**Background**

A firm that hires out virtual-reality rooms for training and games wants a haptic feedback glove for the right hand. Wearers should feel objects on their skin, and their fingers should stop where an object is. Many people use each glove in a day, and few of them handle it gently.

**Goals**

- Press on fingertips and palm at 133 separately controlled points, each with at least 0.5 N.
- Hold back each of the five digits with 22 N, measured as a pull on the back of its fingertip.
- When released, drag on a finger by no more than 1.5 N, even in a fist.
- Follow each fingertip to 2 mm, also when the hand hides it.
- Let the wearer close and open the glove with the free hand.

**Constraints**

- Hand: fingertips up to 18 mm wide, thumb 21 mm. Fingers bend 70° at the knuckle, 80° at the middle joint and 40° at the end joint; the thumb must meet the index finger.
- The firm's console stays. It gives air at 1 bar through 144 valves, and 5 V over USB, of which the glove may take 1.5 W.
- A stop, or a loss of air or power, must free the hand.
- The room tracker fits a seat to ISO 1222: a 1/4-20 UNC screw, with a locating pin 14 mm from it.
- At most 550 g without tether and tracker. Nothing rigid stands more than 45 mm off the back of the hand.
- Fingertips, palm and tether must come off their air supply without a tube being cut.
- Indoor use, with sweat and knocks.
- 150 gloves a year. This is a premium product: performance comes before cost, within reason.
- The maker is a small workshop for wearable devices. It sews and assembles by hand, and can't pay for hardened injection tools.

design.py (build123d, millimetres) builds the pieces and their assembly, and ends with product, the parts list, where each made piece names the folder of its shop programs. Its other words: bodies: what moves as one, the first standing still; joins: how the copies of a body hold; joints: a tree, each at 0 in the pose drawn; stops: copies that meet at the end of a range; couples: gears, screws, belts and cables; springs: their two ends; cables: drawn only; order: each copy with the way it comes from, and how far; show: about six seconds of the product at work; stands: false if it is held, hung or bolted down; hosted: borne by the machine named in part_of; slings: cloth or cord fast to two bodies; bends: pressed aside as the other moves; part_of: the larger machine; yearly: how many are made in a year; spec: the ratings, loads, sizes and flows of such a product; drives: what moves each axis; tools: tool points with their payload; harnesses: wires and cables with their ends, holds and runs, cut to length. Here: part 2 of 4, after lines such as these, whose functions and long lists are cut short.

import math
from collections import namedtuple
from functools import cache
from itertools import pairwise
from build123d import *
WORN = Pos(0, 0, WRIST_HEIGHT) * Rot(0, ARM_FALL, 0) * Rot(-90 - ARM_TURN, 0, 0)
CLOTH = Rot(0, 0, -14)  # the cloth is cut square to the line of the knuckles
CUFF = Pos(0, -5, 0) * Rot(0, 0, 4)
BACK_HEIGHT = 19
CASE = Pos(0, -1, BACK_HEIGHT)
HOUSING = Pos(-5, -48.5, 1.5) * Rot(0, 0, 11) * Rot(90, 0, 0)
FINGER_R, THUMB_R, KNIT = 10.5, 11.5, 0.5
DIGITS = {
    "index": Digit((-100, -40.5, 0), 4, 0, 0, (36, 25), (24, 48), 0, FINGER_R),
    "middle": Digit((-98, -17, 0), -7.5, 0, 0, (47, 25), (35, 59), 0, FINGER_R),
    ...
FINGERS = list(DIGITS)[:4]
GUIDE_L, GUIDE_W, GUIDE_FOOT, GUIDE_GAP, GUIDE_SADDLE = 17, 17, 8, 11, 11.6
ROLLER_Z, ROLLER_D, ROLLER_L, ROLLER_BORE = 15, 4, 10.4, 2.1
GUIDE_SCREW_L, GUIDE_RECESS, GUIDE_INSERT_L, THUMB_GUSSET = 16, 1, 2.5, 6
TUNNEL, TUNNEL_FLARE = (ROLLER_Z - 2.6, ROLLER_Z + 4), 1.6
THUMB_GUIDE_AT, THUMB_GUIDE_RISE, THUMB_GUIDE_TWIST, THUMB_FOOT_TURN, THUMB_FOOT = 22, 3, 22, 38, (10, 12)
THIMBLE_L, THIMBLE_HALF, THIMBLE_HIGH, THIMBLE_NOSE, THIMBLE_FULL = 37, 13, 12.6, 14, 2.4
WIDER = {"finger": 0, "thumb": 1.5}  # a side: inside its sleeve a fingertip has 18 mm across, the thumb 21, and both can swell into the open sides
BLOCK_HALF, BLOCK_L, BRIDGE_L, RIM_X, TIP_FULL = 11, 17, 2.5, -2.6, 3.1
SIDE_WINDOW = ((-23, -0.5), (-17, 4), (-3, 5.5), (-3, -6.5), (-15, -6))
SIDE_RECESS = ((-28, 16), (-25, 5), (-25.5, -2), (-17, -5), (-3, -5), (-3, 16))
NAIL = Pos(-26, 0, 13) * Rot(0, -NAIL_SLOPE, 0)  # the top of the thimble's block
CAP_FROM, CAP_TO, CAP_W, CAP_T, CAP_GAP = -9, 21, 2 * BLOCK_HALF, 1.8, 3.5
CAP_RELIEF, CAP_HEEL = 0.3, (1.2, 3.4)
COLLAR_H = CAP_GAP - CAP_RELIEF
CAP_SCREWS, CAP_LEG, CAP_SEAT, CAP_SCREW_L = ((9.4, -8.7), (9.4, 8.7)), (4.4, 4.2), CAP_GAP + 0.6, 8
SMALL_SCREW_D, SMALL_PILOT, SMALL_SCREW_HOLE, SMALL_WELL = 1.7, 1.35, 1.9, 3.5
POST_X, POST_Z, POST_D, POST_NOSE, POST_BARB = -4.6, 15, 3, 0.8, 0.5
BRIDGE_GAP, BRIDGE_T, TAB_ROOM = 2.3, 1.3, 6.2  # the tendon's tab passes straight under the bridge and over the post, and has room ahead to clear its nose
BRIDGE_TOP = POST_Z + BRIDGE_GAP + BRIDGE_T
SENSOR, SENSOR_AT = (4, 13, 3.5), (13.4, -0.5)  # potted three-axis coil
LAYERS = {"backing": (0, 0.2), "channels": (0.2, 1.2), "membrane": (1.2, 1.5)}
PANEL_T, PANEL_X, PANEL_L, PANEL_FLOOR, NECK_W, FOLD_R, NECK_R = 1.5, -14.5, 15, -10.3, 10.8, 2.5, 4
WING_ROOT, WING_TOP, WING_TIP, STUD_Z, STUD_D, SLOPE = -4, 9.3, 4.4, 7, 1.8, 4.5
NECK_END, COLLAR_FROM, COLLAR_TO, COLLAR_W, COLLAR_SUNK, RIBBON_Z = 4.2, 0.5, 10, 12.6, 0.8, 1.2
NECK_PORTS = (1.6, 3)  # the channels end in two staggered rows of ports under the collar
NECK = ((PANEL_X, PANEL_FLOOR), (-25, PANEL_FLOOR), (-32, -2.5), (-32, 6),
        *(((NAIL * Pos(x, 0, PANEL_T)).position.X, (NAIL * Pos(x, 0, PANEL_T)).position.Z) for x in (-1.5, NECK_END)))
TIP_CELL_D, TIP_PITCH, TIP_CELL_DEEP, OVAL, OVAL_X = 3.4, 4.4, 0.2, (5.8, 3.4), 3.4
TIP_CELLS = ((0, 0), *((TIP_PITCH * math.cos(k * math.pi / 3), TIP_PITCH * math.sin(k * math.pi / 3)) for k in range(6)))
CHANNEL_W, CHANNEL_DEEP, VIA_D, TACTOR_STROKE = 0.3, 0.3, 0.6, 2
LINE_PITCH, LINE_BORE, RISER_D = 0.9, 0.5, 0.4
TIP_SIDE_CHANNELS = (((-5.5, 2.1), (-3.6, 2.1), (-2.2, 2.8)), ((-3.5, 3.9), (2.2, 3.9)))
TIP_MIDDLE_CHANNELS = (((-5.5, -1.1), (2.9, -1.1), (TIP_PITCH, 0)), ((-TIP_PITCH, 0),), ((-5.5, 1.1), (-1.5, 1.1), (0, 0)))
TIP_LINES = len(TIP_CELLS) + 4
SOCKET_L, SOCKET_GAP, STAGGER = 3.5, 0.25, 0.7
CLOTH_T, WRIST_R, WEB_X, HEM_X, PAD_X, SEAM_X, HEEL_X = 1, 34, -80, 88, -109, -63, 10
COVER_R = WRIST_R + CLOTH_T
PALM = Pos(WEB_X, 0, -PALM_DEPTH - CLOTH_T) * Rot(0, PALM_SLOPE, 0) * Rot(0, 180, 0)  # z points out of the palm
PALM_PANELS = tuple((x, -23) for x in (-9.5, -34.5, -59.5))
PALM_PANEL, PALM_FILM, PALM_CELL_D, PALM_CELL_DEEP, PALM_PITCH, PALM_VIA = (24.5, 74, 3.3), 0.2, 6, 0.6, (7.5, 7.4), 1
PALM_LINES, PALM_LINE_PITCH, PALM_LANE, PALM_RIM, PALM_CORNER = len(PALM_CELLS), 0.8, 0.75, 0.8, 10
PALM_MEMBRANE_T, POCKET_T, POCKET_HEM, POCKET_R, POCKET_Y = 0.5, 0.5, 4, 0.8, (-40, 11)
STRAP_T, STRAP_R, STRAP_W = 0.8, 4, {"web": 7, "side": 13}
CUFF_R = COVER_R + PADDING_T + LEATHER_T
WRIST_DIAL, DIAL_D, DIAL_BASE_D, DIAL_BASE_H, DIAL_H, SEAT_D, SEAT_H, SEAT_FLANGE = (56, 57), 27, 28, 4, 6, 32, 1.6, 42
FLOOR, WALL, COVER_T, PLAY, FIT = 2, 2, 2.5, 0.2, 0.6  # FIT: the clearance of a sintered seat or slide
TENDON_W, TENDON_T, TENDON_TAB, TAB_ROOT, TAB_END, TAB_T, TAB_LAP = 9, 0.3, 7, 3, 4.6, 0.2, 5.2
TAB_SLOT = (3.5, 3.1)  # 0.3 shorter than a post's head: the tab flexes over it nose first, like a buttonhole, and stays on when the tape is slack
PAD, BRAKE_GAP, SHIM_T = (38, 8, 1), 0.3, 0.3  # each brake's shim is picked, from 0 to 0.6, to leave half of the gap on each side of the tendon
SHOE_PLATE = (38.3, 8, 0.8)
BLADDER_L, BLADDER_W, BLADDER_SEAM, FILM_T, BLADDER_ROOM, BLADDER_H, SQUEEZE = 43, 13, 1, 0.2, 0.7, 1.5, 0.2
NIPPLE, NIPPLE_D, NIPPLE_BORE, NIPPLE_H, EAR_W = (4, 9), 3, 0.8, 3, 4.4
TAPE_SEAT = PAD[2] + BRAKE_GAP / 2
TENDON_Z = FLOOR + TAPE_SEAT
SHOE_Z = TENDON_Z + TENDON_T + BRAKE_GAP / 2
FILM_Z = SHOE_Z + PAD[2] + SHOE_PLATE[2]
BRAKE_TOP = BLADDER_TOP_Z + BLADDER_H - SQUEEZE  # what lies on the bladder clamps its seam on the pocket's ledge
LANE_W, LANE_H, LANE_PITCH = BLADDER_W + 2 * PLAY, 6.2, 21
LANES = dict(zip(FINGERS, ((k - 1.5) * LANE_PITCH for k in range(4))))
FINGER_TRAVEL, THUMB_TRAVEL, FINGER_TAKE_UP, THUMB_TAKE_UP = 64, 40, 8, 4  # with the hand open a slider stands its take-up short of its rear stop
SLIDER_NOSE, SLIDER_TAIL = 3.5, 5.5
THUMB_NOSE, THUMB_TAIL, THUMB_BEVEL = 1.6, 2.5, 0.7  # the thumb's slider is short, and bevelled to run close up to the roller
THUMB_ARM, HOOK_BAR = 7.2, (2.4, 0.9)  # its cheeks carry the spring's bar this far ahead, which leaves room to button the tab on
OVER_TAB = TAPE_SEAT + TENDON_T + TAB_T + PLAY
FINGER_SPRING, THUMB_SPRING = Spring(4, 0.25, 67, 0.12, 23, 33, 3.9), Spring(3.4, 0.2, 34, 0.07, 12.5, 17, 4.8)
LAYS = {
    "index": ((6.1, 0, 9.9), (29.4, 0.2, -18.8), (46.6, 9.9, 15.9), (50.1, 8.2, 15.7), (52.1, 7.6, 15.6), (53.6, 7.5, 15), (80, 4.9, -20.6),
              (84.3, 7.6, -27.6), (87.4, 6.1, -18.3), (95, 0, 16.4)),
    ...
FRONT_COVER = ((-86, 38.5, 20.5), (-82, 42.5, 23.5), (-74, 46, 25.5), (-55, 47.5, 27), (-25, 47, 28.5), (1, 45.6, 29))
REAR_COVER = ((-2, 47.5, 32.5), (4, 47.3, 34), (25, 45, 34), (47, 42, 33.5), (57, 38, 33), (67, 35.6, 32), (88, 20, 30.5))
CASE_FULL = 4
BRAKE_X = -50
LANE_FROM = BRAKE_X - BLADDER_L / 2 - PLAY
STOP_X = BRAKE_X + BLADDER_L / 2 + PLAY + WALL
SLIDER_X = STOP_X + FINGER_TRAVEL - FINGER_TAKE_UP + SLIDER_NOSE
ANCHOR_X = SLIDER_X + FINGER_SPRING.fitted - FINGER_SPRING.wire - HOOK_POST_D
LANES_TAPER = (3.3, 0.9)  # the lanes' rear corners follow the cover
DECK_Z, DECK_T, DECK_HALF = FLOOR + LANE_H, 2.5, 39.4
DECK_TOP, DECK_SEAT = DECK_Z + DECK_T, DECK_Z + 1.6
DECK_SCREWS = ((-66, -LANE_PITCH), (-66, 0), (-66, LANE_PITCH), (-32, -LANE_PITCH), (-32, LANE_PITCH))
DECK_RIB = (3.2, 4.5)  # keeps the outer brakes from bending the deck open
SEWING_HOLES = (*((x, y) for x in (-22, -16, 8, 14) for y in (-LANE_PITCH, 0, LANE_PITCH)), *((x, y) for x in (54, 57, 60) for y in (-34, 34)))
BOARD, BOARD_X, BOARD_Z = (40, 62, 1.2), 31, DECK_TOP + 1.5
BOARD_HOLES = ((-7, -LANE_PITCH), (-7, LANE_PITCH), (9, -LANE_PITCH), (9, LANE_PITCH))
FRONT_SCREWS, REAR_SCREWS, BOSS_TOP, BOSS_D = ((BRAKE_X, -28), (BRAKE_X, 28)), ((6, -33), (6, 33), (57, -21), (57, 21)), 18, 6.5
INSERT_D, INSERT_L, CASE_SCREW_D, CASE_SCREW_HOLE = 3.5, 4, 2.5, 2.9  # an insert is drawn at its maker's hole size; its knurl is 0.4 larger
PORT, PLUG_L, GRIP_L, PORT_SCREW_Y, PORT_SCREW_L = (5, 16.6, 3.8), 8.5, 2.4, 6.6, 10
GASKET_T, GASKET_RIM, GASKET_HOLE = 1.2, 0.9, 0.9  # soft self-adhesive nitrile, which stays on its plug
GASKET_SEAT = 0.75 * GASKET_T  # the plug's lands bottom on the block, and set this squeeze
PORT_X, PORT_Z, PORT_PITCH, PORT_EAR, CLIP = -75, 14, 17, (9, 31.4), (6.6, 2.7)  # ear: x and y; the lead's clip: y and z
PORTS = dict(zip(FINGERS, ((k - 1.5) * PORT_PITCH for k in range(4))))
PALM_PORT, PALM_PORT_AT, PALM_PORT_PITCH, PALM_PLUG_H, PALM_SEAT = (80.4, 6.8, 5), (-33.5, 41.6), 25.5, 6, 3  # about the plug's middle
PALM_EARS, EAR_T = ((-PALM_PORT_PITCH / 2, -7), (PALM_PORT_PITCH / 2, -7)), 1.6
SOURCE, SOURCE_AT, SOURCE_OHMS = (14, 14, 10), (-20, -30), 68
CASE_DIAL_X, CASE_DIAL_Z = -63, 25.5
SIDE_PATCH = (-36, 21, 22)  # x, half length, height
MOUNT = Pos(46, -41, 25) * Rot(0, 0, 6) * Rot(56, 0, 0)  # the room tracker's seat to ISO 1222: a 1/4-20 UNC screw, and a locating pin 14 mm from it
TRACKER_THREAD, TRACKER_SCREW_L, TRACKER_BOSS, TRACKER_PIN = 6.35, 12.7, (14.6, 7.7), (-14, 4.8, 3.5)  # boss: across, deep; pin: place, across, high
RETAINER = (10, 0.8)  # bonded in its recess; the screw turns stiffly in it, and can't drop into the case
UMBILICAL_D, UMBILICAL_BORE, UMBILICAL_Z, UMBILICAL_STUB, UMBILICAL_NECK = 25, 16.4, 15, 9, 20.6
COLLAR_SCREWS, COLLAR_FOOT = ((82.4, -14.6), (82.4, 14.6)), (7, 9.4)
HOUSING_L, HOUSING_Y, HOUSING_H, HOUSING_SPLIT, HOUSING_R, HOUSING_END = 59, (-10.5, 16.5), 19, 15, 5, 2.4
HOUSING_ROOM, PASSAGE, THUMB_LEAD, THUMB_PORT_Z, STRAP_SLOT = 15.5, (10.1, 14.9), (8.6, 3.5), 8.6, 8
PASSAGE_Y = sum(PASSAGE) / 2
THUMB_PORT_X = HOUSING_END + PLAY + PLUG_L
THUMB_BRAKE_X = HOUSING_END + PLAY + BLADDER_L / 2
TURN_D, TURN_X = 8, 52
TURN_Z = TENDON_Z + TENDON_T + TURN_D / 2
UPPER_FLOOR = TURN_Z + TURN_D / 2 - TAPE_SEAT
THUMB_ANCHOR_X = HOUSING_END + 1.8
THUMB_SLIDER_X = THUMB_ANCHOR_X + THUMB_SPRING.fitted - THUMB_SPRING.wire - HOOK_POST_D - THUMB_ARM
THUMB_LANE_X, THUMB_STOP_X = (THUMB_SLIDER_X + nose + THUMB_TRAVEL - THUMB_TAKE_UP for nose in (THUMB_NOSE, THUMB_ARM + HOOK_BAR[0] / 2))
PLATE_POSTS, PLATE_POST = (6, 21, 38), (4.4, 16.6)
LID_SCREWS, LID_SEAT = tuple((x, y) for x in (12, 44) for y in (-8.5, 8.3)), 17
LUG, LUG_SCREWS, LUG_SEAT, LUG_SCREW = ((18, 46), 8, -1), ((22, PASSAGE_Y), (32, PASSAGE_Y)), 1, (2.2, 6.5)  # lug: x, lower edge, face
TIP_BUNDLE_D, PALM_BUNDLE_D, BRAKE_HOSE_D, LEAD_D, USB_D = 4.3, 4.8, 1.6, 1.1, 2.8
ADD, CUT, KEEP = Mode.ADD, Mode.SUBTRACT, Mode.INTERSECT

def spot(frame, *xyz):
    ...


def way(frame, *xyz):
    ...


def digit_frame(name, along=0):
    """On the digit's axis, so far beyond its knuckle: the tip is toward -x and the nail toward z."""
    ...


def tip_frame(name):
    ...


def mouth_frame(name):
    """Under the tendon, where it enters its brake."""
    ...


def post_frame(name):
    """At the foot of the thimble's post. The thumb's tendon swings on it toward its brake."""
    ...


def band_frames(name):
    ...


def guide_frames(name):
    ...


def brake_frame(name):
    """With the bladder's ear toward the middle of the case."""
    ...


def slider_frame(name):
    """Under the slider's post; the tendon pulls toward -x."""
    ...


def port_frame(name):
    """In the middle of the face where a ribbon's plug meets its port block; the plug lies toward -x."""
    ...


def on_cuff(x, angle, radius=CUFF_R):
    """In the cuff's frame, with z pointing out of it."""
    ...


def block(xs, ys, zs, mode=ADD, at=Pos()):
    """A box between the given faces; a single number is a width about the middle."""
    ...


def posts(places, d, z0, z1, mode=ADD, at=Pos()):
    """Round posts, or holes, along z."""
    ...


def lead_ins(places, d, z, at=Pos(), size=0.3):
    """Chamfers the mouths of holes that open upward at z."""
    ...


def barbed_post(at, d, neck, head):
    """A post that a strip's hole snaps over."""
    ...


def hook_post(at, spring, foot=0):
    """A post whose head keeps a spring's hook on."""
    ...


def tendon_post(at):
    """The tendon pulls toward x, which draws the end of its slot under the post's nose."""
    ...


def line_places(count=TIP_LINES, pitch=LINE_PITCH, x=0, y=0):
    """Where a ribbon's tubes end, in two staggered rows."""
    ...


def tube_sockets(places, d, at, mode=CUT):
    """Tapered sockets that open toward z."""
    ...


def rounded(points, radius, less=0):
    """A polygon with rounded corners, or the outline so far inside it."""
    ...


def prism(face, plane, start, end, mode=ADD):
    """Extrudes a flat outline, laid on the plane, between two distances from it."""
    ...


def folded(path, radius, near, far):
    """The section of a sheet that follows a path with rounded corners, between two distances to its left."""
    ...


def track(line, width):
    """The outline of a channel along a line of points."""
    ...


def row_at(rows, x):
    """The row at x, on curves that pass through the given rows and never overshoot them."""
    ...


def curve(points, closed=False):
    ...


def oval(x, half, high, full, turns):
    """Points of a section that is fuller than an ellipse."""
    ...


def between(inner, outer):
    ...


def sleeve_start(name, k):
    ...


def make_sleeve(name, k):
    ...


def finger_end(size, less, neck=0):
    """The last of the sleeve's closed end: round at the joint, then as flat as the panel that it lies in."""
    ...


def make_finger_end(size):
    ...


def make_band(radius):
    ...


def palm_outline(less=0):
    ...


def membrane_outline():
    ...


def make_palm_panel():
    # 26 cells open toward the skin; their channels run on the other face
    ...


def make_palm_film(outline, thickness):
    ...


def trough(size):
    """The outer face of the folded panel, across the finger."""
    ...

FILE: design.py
def make_thimble(size):
    nose = [(THIMBLE_NOSE - THIMBLE_L - THIMBLE_NOSE * math.cos(a), math.sin(a)) for a in map(math.radians, range(6, 91, 12))]
    barrel = [((THIMBLE_NOSE - THIMBLE_L) * (1 - k / 7), 1) for k in range(1, 8)]
    front, rear = spot(NAIL, 0, 0, 0), spot(NAIL, BLOCK_L, 0, 0)
    panel_from, panel_to = PANEL_X - PANEL_L / 2 - 0.3, PANEL_X + PANEL_L / 2 + 0.3
    half, digit = BLOCK_HALF + WIDER[size], "thumb" if size == "thumb" else "index"
    post = tip_frame(digit).inverse() * post_frame(digit)
    ring = lambda x, f: Wire([curve(oval(x, (THIMBLE_HALF + WIDER[size]) * f, THIMBLE_HIGH * f, THIMBLE_FULL, range(90, 450, 15)), True)])
    with BuildPart() as part:
        add(Solid.make_loft([ring(x, f) for x, f in nose + barrel]))
        extrude(Face(ring(RIM_X, 1.1), [ring(RIM_X, 0.98)]), 0.6, dir=(-1, 0, 0), mode=CUT)  # the sleeve's seam lies in this groove
        prism(rounded(((front.X, 4), (-1, 4), (-1, POST_Z - 2), (rear.X + 0.9, POST_Z - 2), (rear.X, rear.Z), (front.X, front.Z)), 0), Plane.XZ, -half, half)
        for start in (half, -half - 5):
            prism(rounded(SIDE_RECESS, 1.5), Plane.XZ, start, start + 5, CUT)
        prism(rounded(((-half - 0.9, 3.5), (half + 0.9, 3.5), (half + 0.9, BRIDGE_TOP), (-half - 0.9, BRIDGE_TOP)), 2), Plane.YZ, -BRIDGE_L, 0)  # the bridge that keeps the tendon down
        block((rear.X, -BRIDGE_L), 8, (POST_Z - 2, POST_Z))
        swing = 2 * WIDER[size]  # room for the thumb's tendon to swing on its post
        prism(rounded(((-TAB_ROOM, -4), (0, -5), (14, -5 - swing), (14, 5 + 2 * swing), (0, 5), (-TAB_ROOM, 4)), 0), Plane(post), 0, BRIDGE_GAP, CUT)
        tendon_post(post)
        # room for the finger and its panel
        add(finger_end(size, -0.05), mode=CUT)
        prism(rounded(((-half - 0.05, 3), *((y * 1.005, z) for y, z in trough(size)[1:-1]), (half + 0.05, 3)), FOLD_R - 0.3), Plane.YZ, panel_from, panel_to, CUT)
        prism(rounded((*NECK[:-1], (front.X - 0.3, 2)), 0.5), Plane.XZ, -NECK_W / 2 - 0.3, NECK_W / 2 + 0.3, CUT)
        block((-THIMBLE_L, front.X - 1), NECK_W + 2, (6.5, 16), CUT)  # the neck's window
        prism(rounded(SIDE_WINDOW, 2), Plane.XZ, -20, 20, CUT)
        block((-5, 1), 40, (-2.5, 3), CUT)
        block((panel_from, panel_to), 40, (0, STUD_Z - 1.5), CUT)
        for side in (1, -1):  # the wings hook on studs
            block((panel_from + 1.5, panel_to - 1.5), (side * (half - PANEL_T + 0.04), side * 20), (0, WING_TOP + 0.4), CUT)
            barbed_post(Pos(PANEL_X, side * (half - PANEL_T), STUD_Z) * Rot(-90 * side, 0, 0), STUD_D, PANEL_T, 1)
        block((COLLAR_FROM, NECK_END), NECK_W, (0, SQUEEZE / 2), at=NAIL)  # the land under the neck's ports
        block((NECK_END - PLAY, COLLAR_TO + PLAY), COLLAR_W + FIT, (-COLLAR_SUNK - FIT / 2, 1), CUT, NAIL)
        block(SENSOR[0] + FIT, SENSOR[1] + FIT, (-SENSOR[2], 1), CUT, NAIL * Pos(SENSOR_AT))
        posts(CAP_SCREWS, SMALL_PILOT, CAP_SEAT - CAP_SCREW_L - 0.6, 0, CUT, NAIL)
    return part.part


def make_nail_cap():
    top = CAP_GAP + CAP_T
    with BuildPart() as part:
        prism(folded(((CAP_FROM - 1, CAP_GAP), (CAP_TO, CAP_GAP), (CAP_TO + 4, CAP_GAP + 3.4)), 6, 0, CAP_T), Plane.XZ, -CAP_W, CAP_W)
        with BuildSketch():
            with Locations((CAP_FROM + 40, 0)):
                SlotOverall(80, CAP_W)
        extrude(amount=20, mode=KEEP)
        upper = [face for face in part.faces() if face.normal_at().Z > 0.7]
        chamfer([edge for face in upper for edge in face.edges() if abs(edge.center().Y) > 1 or edge.center().X < 0], 0.6)
        for x, y in CAP_SCREWS:
            block(*CAP_LEG, (CAP_RELIEF, CAP_GAP), at=Pos(x, y + math.copysign(PLAY, y), 0))
            block(*CAP_HEEL, (0, CAP_GAP), at=Pos(x + (CAP_LEG[0] + CAP_HEEL[0]) / 2, math.copysign(CAP_W - CAP_HEEL[1], y) / 2, 0))
        block(NECK_PORTS, COLLAR_W, (COLLAR_H, CAP_GAP))
        posts(CAP_SCREWS, SMALL_SCREW_HOLE, 0, top, CUT)
        for x, y in CAP_SCREWS:
            with BuildSketch(Plane.XY.offset(CAP_SEAT)):
                with Locations((x, y + math.copysign(2, y))):
                    SlotCenterToCenter(4, 3.4, rotation=90)
            extrude(amount=CAP_T, mode=CUT)
    return part.part


def wing_outline():
    half = PANEL_L / 2
    return [(PANEL_X + x, z) for x, z in ((-half, -12), (half, -12), (half, WING_ROOT), (WING_TIP / 2, WING_TOP), (-WING_TIP / 2, WING_TOP), (-half, WING_ROOT))]


def tip_channels(size):
    """Seen from the nail, about the middle of the panel, in the order of their lanes."""
    slope_y = BLOCK_HALF + WIDER[size] - SLOPE / 2 - (LAYERS["channels"][0] + CHANNEL_DEEP / 2) / math.sqrt(2)
    side = (*TIP_SIDE_CHANNELS, ((-4, 4.9), (1.5, 4.9), (OVAL_X, 6.5), (OVAL_X, slope_y)), ((-OVAL_X, 6.8), (-OVAL_X, slope_y)))
    lines = (*(tuple((x, -y) for x, y in line) for line in side[::-1]), *TIP_MIDDLE_CHANNELS, *side)
    return [((-PANEL_L / 2, y), (0.5 - PANEL_L / 2, y), *line) for (y, _), line in zip(line_places(), lines)]


def neck_ports():
    return [(NECK_PORTS[k % 2], y) for k, (y, _) in enumerate(line_places())]


def oval_frames(size):
    y, z = ((a + b) / 2 for a, b in zip(*trough(size)[3:5]))
    return [Pos(PANEL_X + x, side * y, z) * Rot(45 * side, 0, 0) for side in (1, -1) for x in (-OVAL_X, OVAL_X)]


def tip_sheet(size, near, far):
    with BuildPart() as sheet:
        prism(folded(trough(size), FOLD_R, near, far), Plane.YZ, -THIMBLE_L, 0)
        prism(rounded(wing_outline(), 0), Plane.XZ, -20, 20, KEEP)
        prism(folded(NECK, NECK_R, -far, -near), Plane.XZ, -NECK_W / 2, NECK_W / 2)
    return sheet.part


def make_tip_layer(size, layer):
    """One layer of the fingertip panel, as it lies folded in the thimble."""
    near, far = LAYERS[layer]
    floor, channels = Pos(PANEL_X, 0, PANEL_FLOOR), tip_channels(size)
    if layer == "channels":
        with BuildPart() as grooves:
            extrude([Pos(PANEL_X, 0, 0) * track(line, CHANNEL_W) for line in channels], 12, dir=(0, 0, -1))
            prism(folded(trough(size), FOLD_R, near - 0.1, near + CHANNEL_DEEP), Plane.YZ, -THIMBLE_L, 0, KEEP)
            for x, y in neck_ports():
                port = spot(NAIL, x, 0, PANEL_T)
                way_up = ((PANEL_X - PANEL_L / 2, PANEL_FLOOR), *NECK[1:-1], (port.X, port.Z))
                prism(folded(way_up, NECK_R, -near - CHANNEL_DEEP, 0.1 - near), Plane.XZ, -y - CHANNEL_W / 2, -y + CHANNEL_W / 2)
    with BuildPart() as part:
        add(tip_sheet(size, near, far))
        posts([(PANEL_X, STUD_Z)], STUD_D, -20, 20, CUT, Plane.XZ.location)
        if layer == "backing":
            posts(neck_ports(), LINE_BORE, 0, 2 * PANEL_T, CUT, NAIL)
        if layer == "channels":
            add(grooves.part, mode=CUT)
            posts(TIP_CELLS, TIP_CELL_D, far - TIP_CELL_DEEP, PANEL_T, CUT, floor)
            posts([line[-1] for line in channels[2:-2]], VIA_D, 0, PANEL_T, CUT, floor)
            for at in oval_frames(size):
                posts([(0, 0)], VIA_D, 0, PANEL_T, CUT, at)
            with BuildSketch(*[at * Pos(0, 0, far - TIP_CELL_DEEP) for at in oval_frames(size)]):
                SlotOverall(*OVAL)
            extrude(amount=2 * TIP_CELL_DEEP, mode=CUT)
    return part.part


def make_ribbon_collar():
    # The cap's rib presses its roof on the neck's ports until its sides bottom, which squeezes the neck by 13%: a face seal that comes apart again
    with BuildPart() as part:
        block((COLLAR_FROM, COLLAR_TO), COLLAR_W, (0, COLLAR_H))
        block((NECK_END + PLAY, COLLAR_TO), COLLAR_W, (-COLLAR_SUNK, 0))
        ear = CAP_SCREWS[0][0] - CAP_LEG[0] / 2 - PLAY
        block((ear - 2, ear), 17, (0, COLLAR_H))  # its ears catch on the cap's legs
        block((COLLAR_FROM, NECK_END + PLAY), NECK_W + PLAY, (0, PANEL_T - SQUEEZE / 2), CUT)
        tube_sockets(line_places(y=RIBBON_Z), LINE_PITCH, Plane.YZ.offset(COLLAR_TO).location)
        roof = PANEL_T + 0.9
        posts(neck_ports(), LINE_BORE + 0.1, 0, roof + 0.3, CUT)
        for (x, y), (_, z) in zip(neck_ports(), line_places(y=RIBBON_Z)):
            passage = ((x, roof), (NECK_END + 1.1, roof), (NECK_END + 1.1, z), (COLLAR_TO - SOCKET_L + PLAY, z))
            prism(track(passage, RISER_D), Plane.XZ, -y - RISER_D / 2, -y + RISER_D / 2, CUT)
    return part.part


def make_potted_coil(size):
    with BuildPart() as part:
        block(size[0], size[1], (0, size[2]))
        fillet(part.edges().filter_by(Axis.Z), 0.6)
    return part.part


def guide_head(foot):
    """Cheeks, tunnel and the seats of screw and insert. The tunnel flares to both ends, so that no edge meets the tendon."""
    across, flare = Plane.XZ.location, ((-GUIDE_L / 2, TUNNEL_FLARE), (-3, 0), (3, 0), (GUIDE_L / 2, TUNNEL_FLARE))
    with BuildPart() as head:
        with BuildSketch(Plane.XZ):
            with Locations((0, ROLLER_Z)):
                Circle(GUIDE_L / 2)
                Rectangle(GUIDE_L, ROLLER_Z - foot, align=(Align.CENTER, Align.MAX))
        extrude(amount=GUIDE_W / 2, both=True)
        fillet([edge for edge in head.edges() if abs(edge.center().Y) > 1 and edge.center().Z > foot + 1], 0.7)
        prism(rounded([(side * x, side * (GUIDE_GAP / 2 + out)) for side in (1, -1) for x, out in flare], 0), Plane.XY, *TUNNEL, CUT)
        posts([(0, ROLLER_Z)], 2.2, -GUIDE_W, GUIDE_W, CUT, across)
        posts([(0, ROLLER_Z)], 3, -GUIDE_W, 0, CUT, across)  # the insert is set flush with the cheek, and its seat opens into the tunnel
        lead_ins([(0, 0)], 3, 0, Pos(0, GUIDE_W / 2, ROLLER_Z) * Rot(-90, 0, 0))
        posts([(0, ROLLER_Z)], 6.5, GUIDE_W / 2 - GUIDE_RECESS, GUIDE_W, CUT, across)
    return head.part


def make_guide():
    with BuildPart() as part:
        add(guide_head(GUIDE_FOOT))
        posts([(0, FINGER_R + KNIT - GUIDE_SADDLE)], 2 * GUIDE_SADDLE, -GUIDE_L, GUIDE_L, CUT, Plane.YZ.location)
    return part.part


def make_thumb_guide():
    band, floor = guide_frames("thumb")[0].inverse() * band_frames("thumb")[0], TUNNEL[0] - WALL
    with BuildPart() as part:
        block(*THUMB_FOOT, (0, 2 * ROLLER_Z), at=band)
        block((-GUIDE_L, GUIDE_L / 2), GUIDE_W, (0, floor + 1), KEEP)
        add(guide_head(GUIDE_FOOT).split(Plane.XY.offset(floor)))
        posts([(0, 0)], 2 * (THUMB_R + KNIT), -2 * GUIDE_L, 2 * GUIDE_L, CUT, band * Plane.YZ.location)
    return part.part


def make_roller(d):
    with BuildPart() as part:
        posts([(0, 0)], d, 0, ROLLER_L)
        chamfer(part.edges().group_by(Axis.Z)[-1], 0.2)
        posts([(0, 0)], ROLLER_BORE, 0, ROLLER_L, CUT)
    return part.part


# ================================================================ tendons
def laid(start, lay, thickness):
    """A straight tape from a frame on: the lines across its underside at each bend, with the way up there; and that frame, carried round all the bends."""
    lines, frame = [], start
    for along, skew, angle in lay:
        crease = Pos(along, 0, thickness / 2) * Rot(0, 0, math.degrees(math.atan2(-skew, TENDON_W / 2)))
        after = frame * crease * Rot(0, -angle, 0) * crease.inverse()
        up, next_up = way(frame, 0, 0, 1), way(after, 0, 0, 1)
        mitre = (up + next_up) / (1 + up.dot(next_up))
        lines.append((*(spot(frame, along + side * skew, side * TENDON_W / 2, thickness / 2) - mitre * thickness / 2 for side in (-1, 1)), mitre))
        frame = Location(Plane(after))
    return lines, frame


def rung(frame, along):
    return (*(spot(frame, along, side * TENDON_W / 2, 0) for side in (-1, 1)), way(frame, 0, 0, 1))


def strip(lines, thickness):
    return Solid.make_loft([Wire.make_polygon([a, b, b + up * thickness, a + up * thickness]) for a, b, up in lines], ruled=True)


def tendon_ends(name):
    """At its two posts, with x along the tendon."""
    return post_frame(name), slider_frame(name) * Pos(0, 0, TAPE_SEAT) * Rot(0, 0, 180)


def tab_slot():
    with BuildSketch() as slot:
        with Locations(((TAB_SLOT[0] - POST_D) / 2, 0)):
            SlotOverall(*TAB_SLOT)
    return slot.face()


def tab_outline():
    with BuildSketch() as outline:
        with Locations(((TAB_LAP - TAB_END) / 2, 0)):
            RectangleRounded(TAB_END + TAB_LAP, TENDON_TAB, 0.5)
        add(tab_slot(), mode=CUT)
    return outline.face()


def make_tendon_tab():
    # Polyester film, hot-laminated into each end of the weave, carries the post: at 33 N it bears 55 MPa, shears with 27, and its bond with 0.6
    with BuildPart() as part:
        extrude(tab_outline(), TAB_T)
    return part.part


def make_tendon(name):
    front, rear = tendon_ends(name)
    last = rung(mouth_frame(name), TURN_X if name == "thumb" else SLIDER_X + TAB_END - LANE_FROM + WALL)
    with BuildPart() as part:
        add(strip([rung(front, TAB_ROOT), *laid(front, LAYS[name], TENDON_T)[0], last], TENDON_T))
        block((-TAB_END, TAB_ROOT + 0.4), TENDON_TAB, (0, TENDON_T), at=front)
        if name == "thumb":
            with BuildSketch(HOUSING * Pos(TURN_X, 0, TURN_Z) * Plane.XZ.location):
                Circle(TURN_D / 2 + TENDON_T)
                Circle(TURN_D / 2, mode=CUT)
                split(bisect_by=Plane.YZ)
                with Locations((0, TURN_D / 2)):
                    Rectangle(TURN_X - THUMB_SLIDER_X + TAB_END, TENDON_T, align=(Align.MAX, Align.MIN))
            extrude(amount=TENDON_W / 2, both=True)
        for at in (front, rear):
            prism(tab_slot(), Plane(at), -1, 1, CUT)
    return part.part


def strap_start():
    return guide_frames("thumb")[0] * Pos(3, 0, TUNNEL[0])


def make_reaction_strap():
    with BuildPart() as part:
        add(strip([rung(strap_start(), 0), *laid(strap_start(), LAYS["strap"], STRAP_T)[0], rung(HOUSING, STRAP_SLOT)], STRAP_T))
    return part.part


# ================================================================ brakes
def pad_outline(size=PAD):
    with BuildSketch() as outline:
        RectangleRounded(*size[:2], 1)
    return outline.face()


def make_pad(thickness, size=PAD):
    with BuildPart() as part:
        extrude(pad_outline(size), thickness)
    return part.part


def bladder_outline(less):
    with BuildSketch() as outline:
        RectangleRounded(BLADDER_L - 2 * less, BLADDER_W - 2 * less, 2 - less)
        with Locations((NIPPLE[0], NIPPLE[1] / 2)):
            SlotCenterToCenter(NIPPLE[1], EAR_W - 2 * less, rotation=90)
    return outline.face()


def make_bladder_film():
    with BuildPart() as part:
        extrude(bladder_outline(0), FILM_T)
    return part.part


def make_bladder_top():
    with BuildPart() as part:
        extrude(bladder_outline(0), BLADDER_H)
        prism(bladder_outline(BLADDER_SEAM), Plane.XY, 0, BLADDER_ROOM, CUT)
        with Locations((*NIPPLE, BLADDER_H + NIPPLE_H / 2)):
            Cone(NIPPLE_D / 2 + 0.1, NIPPLE_D / 2, NIPPLE_H)
        posts([NIPPLE], NIPPLE_BORE, 0, BLADDER_H, CUT)
        posts([NIPPLE], BRAKE_HOSE_D - PLAY, BLADDER_H, BLADDER_H + NIPPLE_H, CUT)  # the hose is pushed into this socket
    return part.part


def make_slider(spring, nose=SLIDER_NOSE, tail=SLIDER_TAIL, arm=0):
    """The thumb's holds its spring on an arm ahead of it, which gives the spring length in the short housing."""
    with BuildPart() as part:
        hook_post(Pos(-arm, 0, 0), spring)
        split(bisect_by=Plane.XY.offset(OVER_TAB))
        block((-nose, tail), LANE_W - FIT, (0, TAPE_SEAT))
        for side in (1, -1):
            cheek = side * (TENDON_W + FIT) / 2, side * (LANE_W - FIT) / 2
            block((-nose, tail), cheek, (0, LANE_H - FIT))
            if arm:
                block((-arm - HOOK_BAR[0] / 2, -nose), cheek, (OVER_TAB, LANE_H - FIT))
        chamfer([edge for edge in part.edges().filter_by(Axis.Z) if abs(edge.center().Y) > LANE_W / 2 - FIT], 0.3)
        tendon_post(Pos(0, 0, TAPE_SEAT) * Rot(0, 0, 180))
        if arm:
            block(HOOK_BAR[0], TENDON_W + FIT, (0, HOOK_BAR[1]), at=Pos(-arm, 0, OVER_TAB))
            prism(rounded(((-nose, 0), (THUMB_BEVEL - nose, 0), (-nose, THUMB_BEVEL)), 0), Plane.XZ, -LANE_W, LANE_W, CUT)
    return part.part


def make_thumb_slider():
    return make_slider(THUMB_SPRING, THUMB_NOSE, THUMB_TAIL, THUMB_ARM)


def make_spring(spring):
    with BuildPart() as part:
        posts([(0, 0)], spring.d, 0, spring.fitted)
        posts([(0, 0)], spring.d - 2 * spring.wire, 0, spring.fitted, CUT)
    return part.part


def brake_pocket(at, top):
    """Its ends hold pad and shoe against the tendon's pull, its sills carry the tendon clear of the rubber, and its ledge carries the bladder's seam."""
    way_w, mouth = TENDON_W + 1.4, BLADDER_L / 2 + 3
    block(PAD[0] + FIT, way_w, (FLOOR - SHIM_T, top), CUT, at)
    block(BLADDER_L - 2 * BLADDER_SEAM, BLADDER_W - 2 * BLADDER_SEAM, (FILM_Z - BRAKE_GAP, top), CUT, at)
    block(BLADDER_L + 2 * PLAY, LANE_W, (FILM_Z, top), CUT, at)
    block(EAR_W + FIT, (0, NIPPLE[1] + (EAR_W + FIT) / 2), (FILM_Z, top), CUT, at * Pos(NIPPLE[0], 0, 0))
    slot = lambda x, flare: Wire.make_polygon([spot(at, x, side * (way_w / 2 + flare), z) for side, z in (
        (-1, TENDON_Z - flare / 2), (1, TENDON_Z - flare / 2), (1, SHOE_Z + PLAY + flare), (-1, SHOE_Z + PLAY + flare))])
    bell = ((mouth, 1.5), (mouth - 1, 0.6), (mouth - 2, 0.15), (mouth - 3, 0))
    add(Solid.make_loft([*(slot(-x, flare) for x, flare in bell), *(slot(x, flare) for x, flare in bell[::-1])], ruled=True), mode=CUT)


def port_screws(y=0):
    return [(y + side * PORT_SCREW_Y, 0) for side in (1, -1)]


def port_bores(y=0):
    """One ribbon's way through a port block."""
    posts(line_places(x=y), LINE_BORE, 0, PORT[0], CUT, Plane.YZ.location)
    tube_sockets(line_places(x=y), LINE_PITCH, Plane.YZ.offset(PORT[0]).location)
    posts(port_screws(y), SMALL_SCREW_HOLE, 0, PORT[0], CUT, Plane.YZ.location)


def clip_y(name):
    return PORTS[name] - math.copysign(CLIP[0], PORTS[name])


def port_ears():
    return [(PORT_EAR[0], side * PORT_EAR[1]) for side in (1, -1)]


def make_port_block():
    top = CLIP[1] + 1.2
    with BuildPart() as part:
        block((0, PORT[0]), 3 * PORT_PITCH + PORT[1], (DECK_TOP - PORT_Z, top))
        chamfer(part.edges().filter_by(Axis.X), 0.3)
        for x, y in port_ears():
            block((PORT[0], x + 2.2), 4.4, (top - EAR_T, top), at=Pos(0, y, 0))
        posts(port_ears(), SMALL_SCREW_HOLE, 0, top, CUT)
        for name, y in PORTS.items():
            port_bores(y)
            posts([(clip_y(name), CLIP[1])], LEAD_D + PLAY, 0, PORT[0], CUT, Plane.YZ.location)  # a clip for the sensor's lead
            block((0, PORT[0]), LEAD_D - PLAY, (CLIP[1], top), CUT, Pos(0, clip_y(name), 0))
    return part.part


def make_thumb_port_block():
    with BuildPart() as part:
        block((0, PORT[0]), *PORT[1:])
        chamfer(part.edges().filter_by(Axis.X), 0.3)
        port_bores()
    return part.part

def make_ribbon_plug():
    # Its nose grips the ribbon, and the well behind it is potted, so that no pull reaches the sockets
    face, ribbon_w = -GASKET_SEAT - 0.6 - SOCKET_L, TIP_LINES * LINE_PITCH
    with BuildPart() as part:
        block((-PLUG_L, 0), *PORT[1:])
        chamfer(part.edges().filter_by(Axis.X), 0.3)
        block((-GASKET_SEAT, 0), ribbon_w - LINE_PITCH + 2 * GASKET_RIM + PLAY, PORT[2], CUT)
        block((GRIP_L - PLUG_L, face), ribbon_w + FIT, (-1.3, PORT[2]), CUT)
        block((-PLUG_L, face), ribbon_w + PLAY, LINE_PITCH, CUT)
        posts(line_places(), LINE_BORE, face, 0, CUT, Plane.YZ.location)
        tube_sockets(line_places(), LINE_PITCH, Pos(face, 0, 0) * Rot(0, 0, 180) * Plane.YZ.location)
        posts(port_screws(), SMALL_PILOT, PORT[0] - PORT_SCREW_L - 1, 0, CUT, Plane.YZ.location)
    return part.part


def gasket_outline(lines, pitch):
    with BuildSketch() as outline:
        RectangleRounded((lines - 1) * pitch + 2 * GASKET_RIM, PORT[2], 0.5)
        with Locations(*line_places(lines, pitch)):
            Circle(GASKET_HOLE / 2, mode=CUT)
    return outline.face()


def make_gasket(lines, pitch):
    with BuildPart() as part:
        extrude(gasket_outline(lines, pitch), GASKET_T)
    return part.part


def palm_groups():
    return [k * PALM_PORT_PITCH for k in (-1, 0, 1)]


def palm_ports():
    return [place for x in palm_groups() for place in line_places(PALM_LINES, PALM_LINE_PITCH, x)]


def palm_screws():
    return [((k - 1.5) * PALM_PORT_PITCH, 0) for k in range(4)]


def make_palm_port_block():
    # 78 bores in two staggered rows: in from the plug below, out toward the middle of the case
    inner = PORT[2] / 2 - PALM_PORT[1]
    with BuildPart() as part:
        block(PALM_PORT[0], (inner, PORT[2] / 2), (0, PALM_PORT[2]))
        chamfer(part.edges().filter_by(Axis.X).group_by(Axis.Z)[-1], 0.4)
        for x, y in PALM_EARS:
            block(4.2, (y - 2.1, inner), (PALM_PORT[2] - EAR_T - 0.4, PALM_PORT[2] - 0.4), at=Pos(x, 0, 0))
        for y in (STAGGER, -STAGGER):
            xs, z = [x for x, row in palm_ports() if row == y], PALM_PORT[2] / 2 + y
            posts([(x, y) for x in xs], LINE_BORE + 0.1, 0, z + 0.4, CUT)
            posts([(x, z) for x in xs], LINE_BORE, -y, -inner, CUT, Plane.XZ.location)
            tube_sockets([(x, z) for x in xs], PALM_LINE_PITCH, Plane.XZ.offset(-inner).location)
        posts([*palm_screws(), *PALM_EARS], SMALL_SCREW_HOLE, 0, PALM_PORT[2], CUT)
        for x, _ in palm_screws():
            block(SMALL_WELL + 0.5, PORT[2], (PALM_SEAT, PALM_PORT[2]), CUT, Pos(x, 0, 0))
    return part.part


def make_palm_plug():
    with BuildPart() as part:
        block(PALM_PORT[0], PORT[2], (-PALM_PLUG_H, 0))
        chamfer(part.edges().group_by(Axis.Z)[0], 0.3)
        for x in palm_groups():
            block((PALM_LINES - 1) * PALM_LINE_PITCH + 2 * GASKET_RIM + PLAY, PORT[2], (-GASKET_SEAT, 0), CUT, Pos(x, 0, 0))
        posts(palm_ports(), LINE_BORE, -PALM_PLUG_H, 0, CUT)
        tube_sockets([(x, -y) for x, y in palm_ports()], PALM_LINE_PITCH, Pos(0, 0, -PALM_PLUG_H) * Rot(180, 0, 0))
        posts(palm_screws(), SMALL_PILOT, -PALM_PLUG_H, 0, CUT)
    return part.part


# ================================================================ main case
def cover_stations(rows, start, end):
    return [(x, *row_at(rows, x)) for x in (start + (end - start) * (k / 26) ** 1.3 for k in range(27))]


def hood(rows, start, end, less=0):
    """A cover's outer body, or the room so far inside it."""
    arches = [curve(oval(x, half - less, high - less, CASE_FULL, range(-12, 193, 6))) for x, half, high in cover_stations(rows, start, end)]
    return Solid.make_loft([Wire([arch, Edge.make_line(arch @ 1, arch @ 0)]) for arch in arches])


def case_outline(rows, less=0):
    side = [(x, half - less) for x, half, _ in cover_stations(rows, rows[0][0], rows[-1][0])]
    return Face(between(curve(side), curve([(x, -y) for x, y in side])))


def insert_holes(places, top):
    """With a lead-in, and a shoulder for the insert to stop on."""
    posts(places, INSERT_D, top - INSERT_L, top, CUT)
    posts(places, CASE_SCREW_D + PLAY, top - INSERT_L - 1.5, top, CUT)
    lead_ins(places, INSERT_D, top)


def palm_port_room():
    block(PALM_PORT[0] + FIT, (-PALM_PORT[1], PORT[2] / 2 + PLAY), (0, DECK_TOP + PALM_PORT[2] + PLAY), CUT, Pos(PALM_PORT_AT))


def screw_wells(places):
    posts(places, 5.6, BOSS_TOP + WALL, 40, CUT)
    posts(places, CASE_SCREW_HOLE, BOSS_TOP, 40, CUT)


def cover_room(rows, start, end, screws):
    with BuildPart() as room:
        add(hood(rows, start, end, COVER_T))
        posts(screws, 8, BOSS_TOP, 40, CUT)
    return room.part


def board_screws():
    return [(BOARD_X + x, y) for x, y in BOARD_HOLES]


def ear_screws():
    """The seats of the screws that hold the two port blocks on the deck."""
    return [*((PORT_X + x, y, PORT_Z + CLIP[1] + 1.2) for x, y in port_ears()),
            *((PALM_PORT_AT[0] + x, PALM_PORT_AT[1] + y, DECK_TOP + PALM_PORT[2] - 0.4) for x, y in PALM_EARS)]


def make_case_base():
    rear = REAR_COVER[-1][0]
    lane_end, housing = SLIDER_X + FINGER_TAKE_UP + SLIDER_TAIL, CASE.inverse() * HOUSING
    side = ((LANE_FROM - WALL, DECK_HALF), (lane_end + WALL - LANES_TAPER[0], DECK_HALF), (lane_end + WALL, DECK_HALF - LANES_TAPER[1]))
    with BuildPart() as lug:
        block(LUG[0], (LUG[1], BACK_HEIGHT), (-12, LUG[2]), at=housing)
        chamfer(lug.edges(), 0.4)
        posts([(0, 0)], 2 * (COVER_R + CLOTH_T), -30, 90, CUT, CASE.inverse() * CUFF * Plane.YZ.location)
        posts(LUG_SCREWS, 0.8 * LUG_SCREW[0], -12, 0, CUT, housing)
    with BuildPart() as part:
        for rows in (FRONT_COVER, REAR_COVER):
            prism(case_outline(rows), Plane.XY, 0, FLOOR)
        add(lug.part)
        block((-100, LANE_FROM - WALL), 100, 10, CUT)  # the tendons fan out under the cover's nose
        prism(rounded((*side, *((x, -y) for x, y in side[::-1])), 0), Plane.XY, FLOOR, DECK_Z)
        for name, y in LANES.items():
            brake_pocket(CASE.inverse() * brake_frame(name), DECK_Z)
            block((STOP_X, lane_end), LANE_W, (FLOOR, DECK_Z), CUT, Pos(0, y, 0))
            block((lane_end, lane_end + WALL), FINGER_SPRING.d + 2, (FLOOR, DECK_Z), CUT, Pos(0, y, 0))
        for y in (-LANE_PITCH, 0, LANE_PITCH):
            block((STOP_X, 18), LANE_PITCH - LANE_W - 2 * WALL, (FLOOR, DECK_Z), CUT, Pos(0, y, 0))
        for y in LANES.values():
            hook_post(Pos(ANCHOR_X, y, FLOOR), FINGER_SPRING)
        insert_holes([*DECK_SCREWS, *board_screws()], DECK_Z)
        posts(SEWING_HOLES, 1.6, 0, FLOOR, CUT)
        block(PALM_PORT[0] + 1, (DECK_HALF, 50), 10, CUT, Pos(PALM_PORT_AT[0], 0, 0))  # the palm's lines come up here
        block(3, (DECK_HALF, DECK_HALF + 3.5), 10, CUT, Pos(PALM_PORT_AT[0] + PALM_PORT[0] / 2 + 1.5, 0, 0))  # and its sensor's lead
        block((rear - WALL, rear), UMBILICAL_NECK, (FLOOR, UMBILICAL_Z - UMBILICAL_NECK / 2 - PLAY))
        posts(COLLAR_SCREWS, BOSS_D, FLOOR, COLLAR_FOOT[0])
        insert_holes(COLLAR_SCREWS, COLLAR_FOOT[0])
    return part.part


def make_brake_deck():
    # Closes the four lanes, takes the bladders' thrust and carries everything above them
    nose, tail = PORT_X - PLUG_L, REAR_SCREWS[-1][0] + 4
    side = ((nose, 32.5), (LANE_FROM - WALL, DECK_HALF), (43, DECK_HALF), (tail, 25))
    with BuildPart() as part:
        prism(rounded((*side, *((x, -y) for x, y in side[::-1])), 2), Plane.XY, DECK_Z, DECK_TOP)
        for name in FINGERS:
            at = CASE.inverse() * brake_frame(name)
            block(BLADDER_L - PLAY, BLADDER_W - PLAY, (BRAKE_TOP, DECK_Z), at=at)
            posts([NIPPLE], NIPPLE_D + 2 * FIT, BRAKE_TOP, DECK_TOP, CUT, at)
        chamfer(part.faces().sort_by(Axis.Z)[:len(FINGERS)].edges(), 0.2)
        for x, y, top in ear_screws():
            posts([(x, y)], 4, DECK_TOP - 1, top - EAR_T)
            posts([(x, y)], SMALL_PILOT, DECK_Z if x > STOP_X else top - 6.6, top, CUT)  # blind over the bladders, and right through behind them
        posts(DECK_SCREWS, 5.6, DECK_SEAT, DECK_TOP, CUT)
        block(DECK_RIB[0], 2 * FRONT_SCREWS[1][1], (0, DECK_RIB[1]), at=Pos(BRAKE_X, 0, DECK_TOP))
        block(SOURCE[0] + 3, SOURCE[1] + 3, (0, 2), at=Pos(*SOURCE_AT, DECK_TOP))
        block(SOURCE[0] + FIT, SOURCE[1] + FIT, (0, 2), CUT, Pos(*SOURCE_AT, DECK_TOP))
        posts(board_screws(), 5.5, DECK_TOP, BOARD_Z)
        posts([*DECK_SCREWS, *board_screws()], CASE_SCREW_HOLE, DECK_Z, BOARD_Z, CUT)
        posts(FRONT_SCREWS + REAR_SCREWS, BOSS_D, DECK_TOP, BOSS_TOP)
        insert_holes(FRONT_SCREWS + REAR_SCREWS, BOSS_TOP)
    return part.part


def make_front_cover():
    front, rear = FRONT_COVER[0][0], FRONT_COVER[-1][0]
    patch_x, patch_half, patch_high = SIDE_PATCH
    with BuildPart() as patch:  # the raised, round-topped panel on the thumb's side
        with BuildSketch(Plane.XZ):
            with Locations((patch_x, 4)):
                Ellipse(patch_half, patch_high)
        extrude(amount=60)
        add(hood(FRONT_COVER, patch_x - patch_half - 3, patch_x + patch_half + 3, -0.8), mode=KEEP)
    with BuildPart() as part:
        add(hood(FRONT_COVER, front, rear))
        add(patch.part)
        posts([(CASE_DIAL_X, 0)], SEAT_D, 20, CASE_DIAL_Z + 1.5)
        add(cover_room(FRONT_COVER, front + WALL, rear + 1, FRONT_SCREWS), mode=CUT)
        split(bisect_by=Plane.XY.offset(FLOOR))
        posts([(CASE_DIAL_X, 0)], SEAT_D - 1, CASE_DIAL_Z - 1.5, CASE_DIAL_Z + 1)
        posts([(CASE_DIAL_X, 0)], DIAL_BASE_D + FIT, CASE_DIAL_Z, 40, CUT)
        screw_wells(FRONT_SCREWS)
        palm_port_room()
        prism(rounded(((-100, -5), (LANE_FROM - WALL, -5), (LANE_FROM - WALL - 3, DECK_Z - 1), (-100, DECK_Z - 1)), 3), Plane.XZ, -60, 60, CUT)
        # The mouth is open downward, so that the cover goes on and comes off over the laid ribbons and leads.
        half, high = 2 * PORT_PITCH, PORT_Z + CLIP[1] + 0.9
        prism(rounded(((-half, 0), (half, 0), (half, high), (-half, high)), 1), Plane.YZ, front - 1, PORT_X, CUT)
    return part.part


def make_rear_cover():
    front, rear = REAR_COVER[0][0], REAR_COVER[-1][0]
    with BuildPart() as part:
        add(hood(REAR_COVER, front, rear))
        with BuildSketch(MOUNT):  # keyhole-shaped seat
            Circle(7.5)
            add(rounded(((0, -5), (0, 5), (-12, 5), (-27, 9.5), (-29, 0), (-27, -9.5), (-12, -5)), 1.5))
        extrude(amount=-9)
        add(cover_room(REAR_COVER, front + WALL, rear - WALL, REAR_SCREWS), mode=CUT)
        posts([(0, 0)], TRACKER_BOSS[0], -TRACKER_BOSS[1], 0, at=MOUNT)
        posts([(0, 0)], TRACKER_THREAD + 0.25, -TRACKER_BOSS[1], 0, CUT, MOUNT)
        posts([(0, 0)], RETAINER[0] + FIT, -RETAINER[1] - PLAY, 0, CUT, MOUNT)
        with Locations(MOUNT * Pos(TRACKER_PIN[0], 0, TRACKER_PIN[2] / 2)):
            Cone(TRACKER_PIN[1] / 2, TRACKER_PIN[1] / 2 - 0.3, TRACKER_PIN[2])
        palm_port_room()
        add(hood(FRONT_COVER, front - 1, FRONT_COVER[-1][0] + 0.5, -2 * PLAY), mode=CUT)
        split(bisect_by=Plane.XY.offset(FLOOR))
        screw_wells(REAR_SCREWS)
        half = UMBILICAL_NECK / 2 + PLAY
        prism(rounded(((-half, -10), (half, -10), (half, UMBILICAL_Z + half), (-half, UMBILICAL_Z + half)), 6), Plane.YZ, rear - 5, rear + 1, CUT)
        prism(rounded(((66, -5), (79, -5), (79, 10), (66, 10)), 3), Plane.XZ, 20, 40, CUT)  # the thumb's lines come in here
    return part.part


def make_umbilical_collar():
    # The bundle is potted in the bore; a square neck and two screwed feet pass the tether's pull and twist to the case's base
    rear, inner = REAR_COVER[-1][0], -WALL - FIT / 2
    feet = Plane.YZ.offset(rear).location.inverse() * Pos(0, 0, -UMBILICAL_Z)
    with BuildPart() as part:
        posts([(0, 0)], UMBILICAL_D, FIT / 2, UMBILICAL_STUB)
        chamfer(part.edges().group_by(Axis.Z)[-1], 0.6)
        with BuildSketch(Plane.XY.offset(FIT / 2)):
            RectangleRounded(UMBILICAL_NECK, UMBILICAL_NECK, 6)
        extrude(amount=inner - 3.3)
        for x, y in COLLAR_SCREWS:
            block((x, rear + inner), (math.copysign(6, y), y), (COLLAR_FOOT[0], COLLAR_FOOT[1] + 5), at=feet)
            posts([(x, y)], BOSS_D, *COLLAR_FOOT, at=feet)
        posts(COLLAR_SCREWS, BOSS_D + FIT, COLLAR_FOOT[1], 20, CUT, feet)
        posts(COLLAR_SCREWS, CASE_SCREW_HOLE, 0, 20, CUT, feet)
        posts([(0, 0)], UMBILICAL_BORE, -10, UMBILICAL_STUB, CUT)
        posts([(0, 0)], UMBILICAL_BORE + 1.6, -10, -1, CUT)
        fillet(part.edges().group_by(Axis.Z)[-1].sort_by(SortBy.RADIUS)[0], 2.5)  # the tether bends over this bell
    return part.part


def make_board():
    with BuildPart() as part:
        with BuildSketch():
            Rectangle(*BOARD[:2])
            with Locations(*BOARD_HOLES):
                Circle(2.7 / 2, mode=CUT)
        extrude(amount=BOARD[2])
    return part.part


# ================================================================ thumb housing
def housing_body():
    with BuildPart() as body:
        block((0, HOUSING_L), HOUSING_Y, (-14, HOUSING_H))
        fillet(body.edges().filter_by(Axis.Z), HOUSING_R)
        fillet(body.edges().group_by(Axis.Z)[-1], 3.5)
        block((THUMB_PORT_X + PORT[0], HOUSING_L - HOUSING_END), PASSAGE, (FLOOR, HOUSING_ROOM), CUT)
        port = HOUSING.inverse() * port_frame("thumb")
        block((-PLUG_L - PLAY, PORT[0] + 1.4 + PLAY), PORT[1] + 2 * PLAY, PORT[2] + 2 * PLAY, CUT, port)  # the lid shuts plug and port block in
        block((-THUMB_PORT_X - 1, 0), 2 * (HOUSING_SPLIT - THUMB_PORT_Z), 2.4, CUT, port)
        block((HOUSING_L - 5, HOUSING_L), PASSAGE, (FLOOR + 1, HOUSING_SPLIT), CUT)
    return body.part


def make_thumb_housing():
    with BuildPart() as part:
        add(housing_body())
        split(bisect_by=Plane.XY.offset(HOUSING_SPLIT), keep=Keep.BOTTOM)
        posts([(0, 0)], 2 * (COVER_R + CLOTH_T), -30, 90, CUT, HOUSING.inverse() * CUFF * Plane.YZ.location)
        prism(rounded(((-1, -2.5), (18, -11), (18, -20), (-1, -20)), 0), Plane.XZ, -20, 20, CUT)
        block((-1, STRAP_SLOT), TENDON_W + 1, (-PLAY, STRAP_T), CUT)
        block((LUG[0][0] - PLAY / 2, LUG[0][1] + PLAY / 2), (LUG[1] - PLAY, BACK_HEIGHT), (-20, LUG[2]), CUT)
        posts(LUG_SCREWS, LUG_SCREW[0] + PLAY, LUG[2], FLOOR, CUT)
        posts(LUG_SCREWS, 4.6, LUG_SEAT, FLOOR, CUT)
        brake_pocket(Pos(THUMB_BRAKE_X, 0, 0), HOUSING_SPLIT)
        block((HOUSING_END, THUMB_LANE_X), LANE_W, (BRAKE_TOP, HOUSING_SPLIT), CUT)
        block((HOUSING_END, THUMB_STOP_X), LANE_W, (UPPER_FLOOR - FIT / 2, HOUSING_SPLIT), CUT)
        for x in PLATE_POSTS:
            block(PLATE_POST[0] + FIT, PLATE_POST[1] + FIT, (BRAKE_TOP, HOUSING_SPLIT), CUT, Pos(x, 0, 0))
        block((TURN_X - 5, TURN_X + 5), GUIDE_GAP, (TENDON_Z - 0.4, HOUSING_SPLIT), CUT)
        posts([(TURN_X, TURN_Z)], ROLLER_BORE, HOUSING_Y[0] + 1, -HOUSING_Y[0], CUT, Plane.XZ.location)
        posts([THUMB_LEAD], LEAD_D + PLAY, -1, 5, CUT, Plane.YZ.location)
        block((4.5, 25), (THUMB_LEAD[0] - 0.8, PASSAGE_Y), (FLOOR, THUMB_LEAD[1] + 1), CUT)
        posts(LID_SCREWS, SMALL_PILOT, HOUSING_SPLIT - 5, HOUSING_SPLIT, CUT)
    return part.part


def make_thumb_brake_plate():
    # The bladder presses on its underside, and the lid holds it down by six posts; the slider runs on top
    front, rest, half = HOUSING_END + FIT / 2, THUMB_SLIDER_X - THUMB_TAKE_UP - THUMB_TAIL, (LANE_W - FIT) / 2
    low = UPPER_FLOOR + OVER_TAB + FIT / 2
    high = low + HOOK_BAR[1]
    with BuildPart() as part:
        block((front, TURN_X - TURN_D / 2 - FIT), 2 * half, (BRAKE_TOP, UPPER_FLOOR))
        for x in PLATE_POSTS:
            block(*PLATE_POST, (BRAKE_TOP, HOUSING_SPLIT), at=Pos(x, 0, 0))
            block(PLATE_POST[0], LANE_W, (UPPER_FLOOR, HOUSING_SPLIT), CUT, Pos(x, 0, 0))
        for side in (1, -1):
            block((PLATE_POSTS[0] - PLATE_POST[0] / 2, rest), (side * (TENDON_W / 2 + FIT), side * LANE_W / 2), (UPPER_FLOOR, HOUSING_SPLIT))
        # The spring's post stands on a bar between the rear stops, and a lead-in takes the tab's end under it
        prism(rounded(((front, low), (rest - 1, low), (rest, low + 0.4), (rest, high), (front, high)), 0), Plane.XZ, -half, half)
        hook_post(Pos(THUMB_ANCHOR_X, 0, UPPER_FLOOR), THUMB_SPRING, high - UPPER_FLOOR)
    return part.part


def make_thumb_lid():
    with BuildPart() as part:
        add(housing_body())
        split(bisect_by=Plane.XY.offset(HOUSING_SPLIT))
        block((HOUSING_END, THUMB_STOP_X), LANE_W, (HOUSING_SPLIT, UPPER_FLOOR + LANE_H), CUT)
        block((HOUSING_END, TURN_X + 5), THUMB_SPRING.d + 1, (HOUSING_SPLIT, UPPER_FLOOR + THUMB_SPRING.z + (THUMB_SPRING.d + FIT) / 2), CUT)
        posts(LID_SCREWS, SMALL_SCREW_HOLE, HOUSING_SPLIT, HOUSING_H, CUT)
        posts(LID_SCREWS, SMALL_WELL, LID_SEAT, HOUSING_H, CUT)
    return part.part


# ================================================================ standard parts
def make_screw(d, length, head_d, head_h, drive):
    with BuildPart() as part:
        posts([(0, 0)], head_d, 0, head_h)
        fillet(part.edges().group_by(Axis.Z)[-1], head_h / (2 if drive == "cross" else 8))
        posts([(0, 0)], d, -length, 0)
        with BuildSketch(Plane.XY.offset(head_h)):
            if drive == "slot":
                Rectangle(head_d, 0.5)
            else:
                Rectangle(d, d / 4)
                Rectangle(d / 4, d)
        extrude(amount=-head_h / 2, mode=CUT)
    return part.part


def make_insert(d, length):
    with BuildPart() as part:
        posts([(0, 0)], d + 1, -length, 0)
        posts([(0, 0)], d, -length, 0, CUT)
    return part.part


def make_roller_pin():
    with BuildPart() as part:
        posts([(0, 0)], 2, 0, 20)
        chamfer(part.edges().filter_by(GeomType.CIRCLE), 0.2)
    return part.part


def make_retainer():
    with BuildPart() as part:
        posts([(0, 0)], RETAINER[0], 0, RETAINER[1])
        posts([(0, 0)], TRACKER_THREAD, 0, RETAINER[1], CUT)
    return part.part


# ================================================================ assembly
TIPS = [WORN * tip_frame(name) for name in DIGITS]
GUIDES = [WORN * at for name in DIGITS for at in guide_frames(name)]
BRAKES = [WORN * brake_frame(name) for name in DIGITS]
PLUGS = [WORN * port_frame(name) for name in DIGITS]
PANELS = [WORN * CLOTH * PALM * Pos(x, y, 0) for x, y in PALM_PANELS]
DIALS = [WORN * CUFF * on_cuff(*WRIST_DIAL, CUFF_R + SEAT_H), WORN * CASE * Pos(CASE_DIAL_X, 0, CASE_DIAL_Z)]
IN_CLOTH, IN_CASE, IN_HOUSING, AT_PALM_PORT = WORN * CLOTH, WORN * CASE, WORN * HOUSING, WORN * CASE * Pos(*PALM_PORT_AT, DECK_TOP)
BASE_INSERTS = [*((x, y, DECK_Z) for x, y in (*DECK_SCREWS, *board_screws())), *((x, y, COLLAR_FOOT[0]) for x, y in COLLAR_SCREWS)]


def sleeve_place(name, k):
    return WORN * digit_frame(name, sleeve_start(name, k))


if __name__ == "__main__":
    finger_sleeve, sleeve_tip, band = make_sleeve("index", 2), make_finger_end("finger"), make_band(FINGER_R)
    thimble, nail_cap, collar, sensor = make_thimble("finger"), make_nail_cap(), make_ribbon_collar(), make_potted_coil(SENSOR)
    tip_backing, tip_panel, tip_membrane = (make_tip_layer("finger", layer) for layer in LAYERS)
    guide, roller, tendon_tab = make_guide(), make_roller(ROLLER_D), make_tendon_tab()
    palm_membrane, palm_panel, palm_backing = make_palm_film(membrane_outline(), PALM_MEMBRANE_T), make_palm_panel(), make_palm_film(palm_outline(), PALM_FILM)
    shim, pad, shoe_plate = make_pad(SHIM_T), make_pad(PAD[2]), make_pad(SHOE_PLATE[2], SHOE_PLATE)
    bladder_film, bladder_top, slider, spring = make_bladder_film(), make_bladder_top(), make_slider(FINGER_SPRING), make_spring(FINGER_SPRING)
    plug, port_gasket, palm_gasket = make_ribbon_plug(), make_gasket(TIP_LINES, LINE_PITCH), make_gasket(PALM_LINES, PALM_LINE_PITCH)
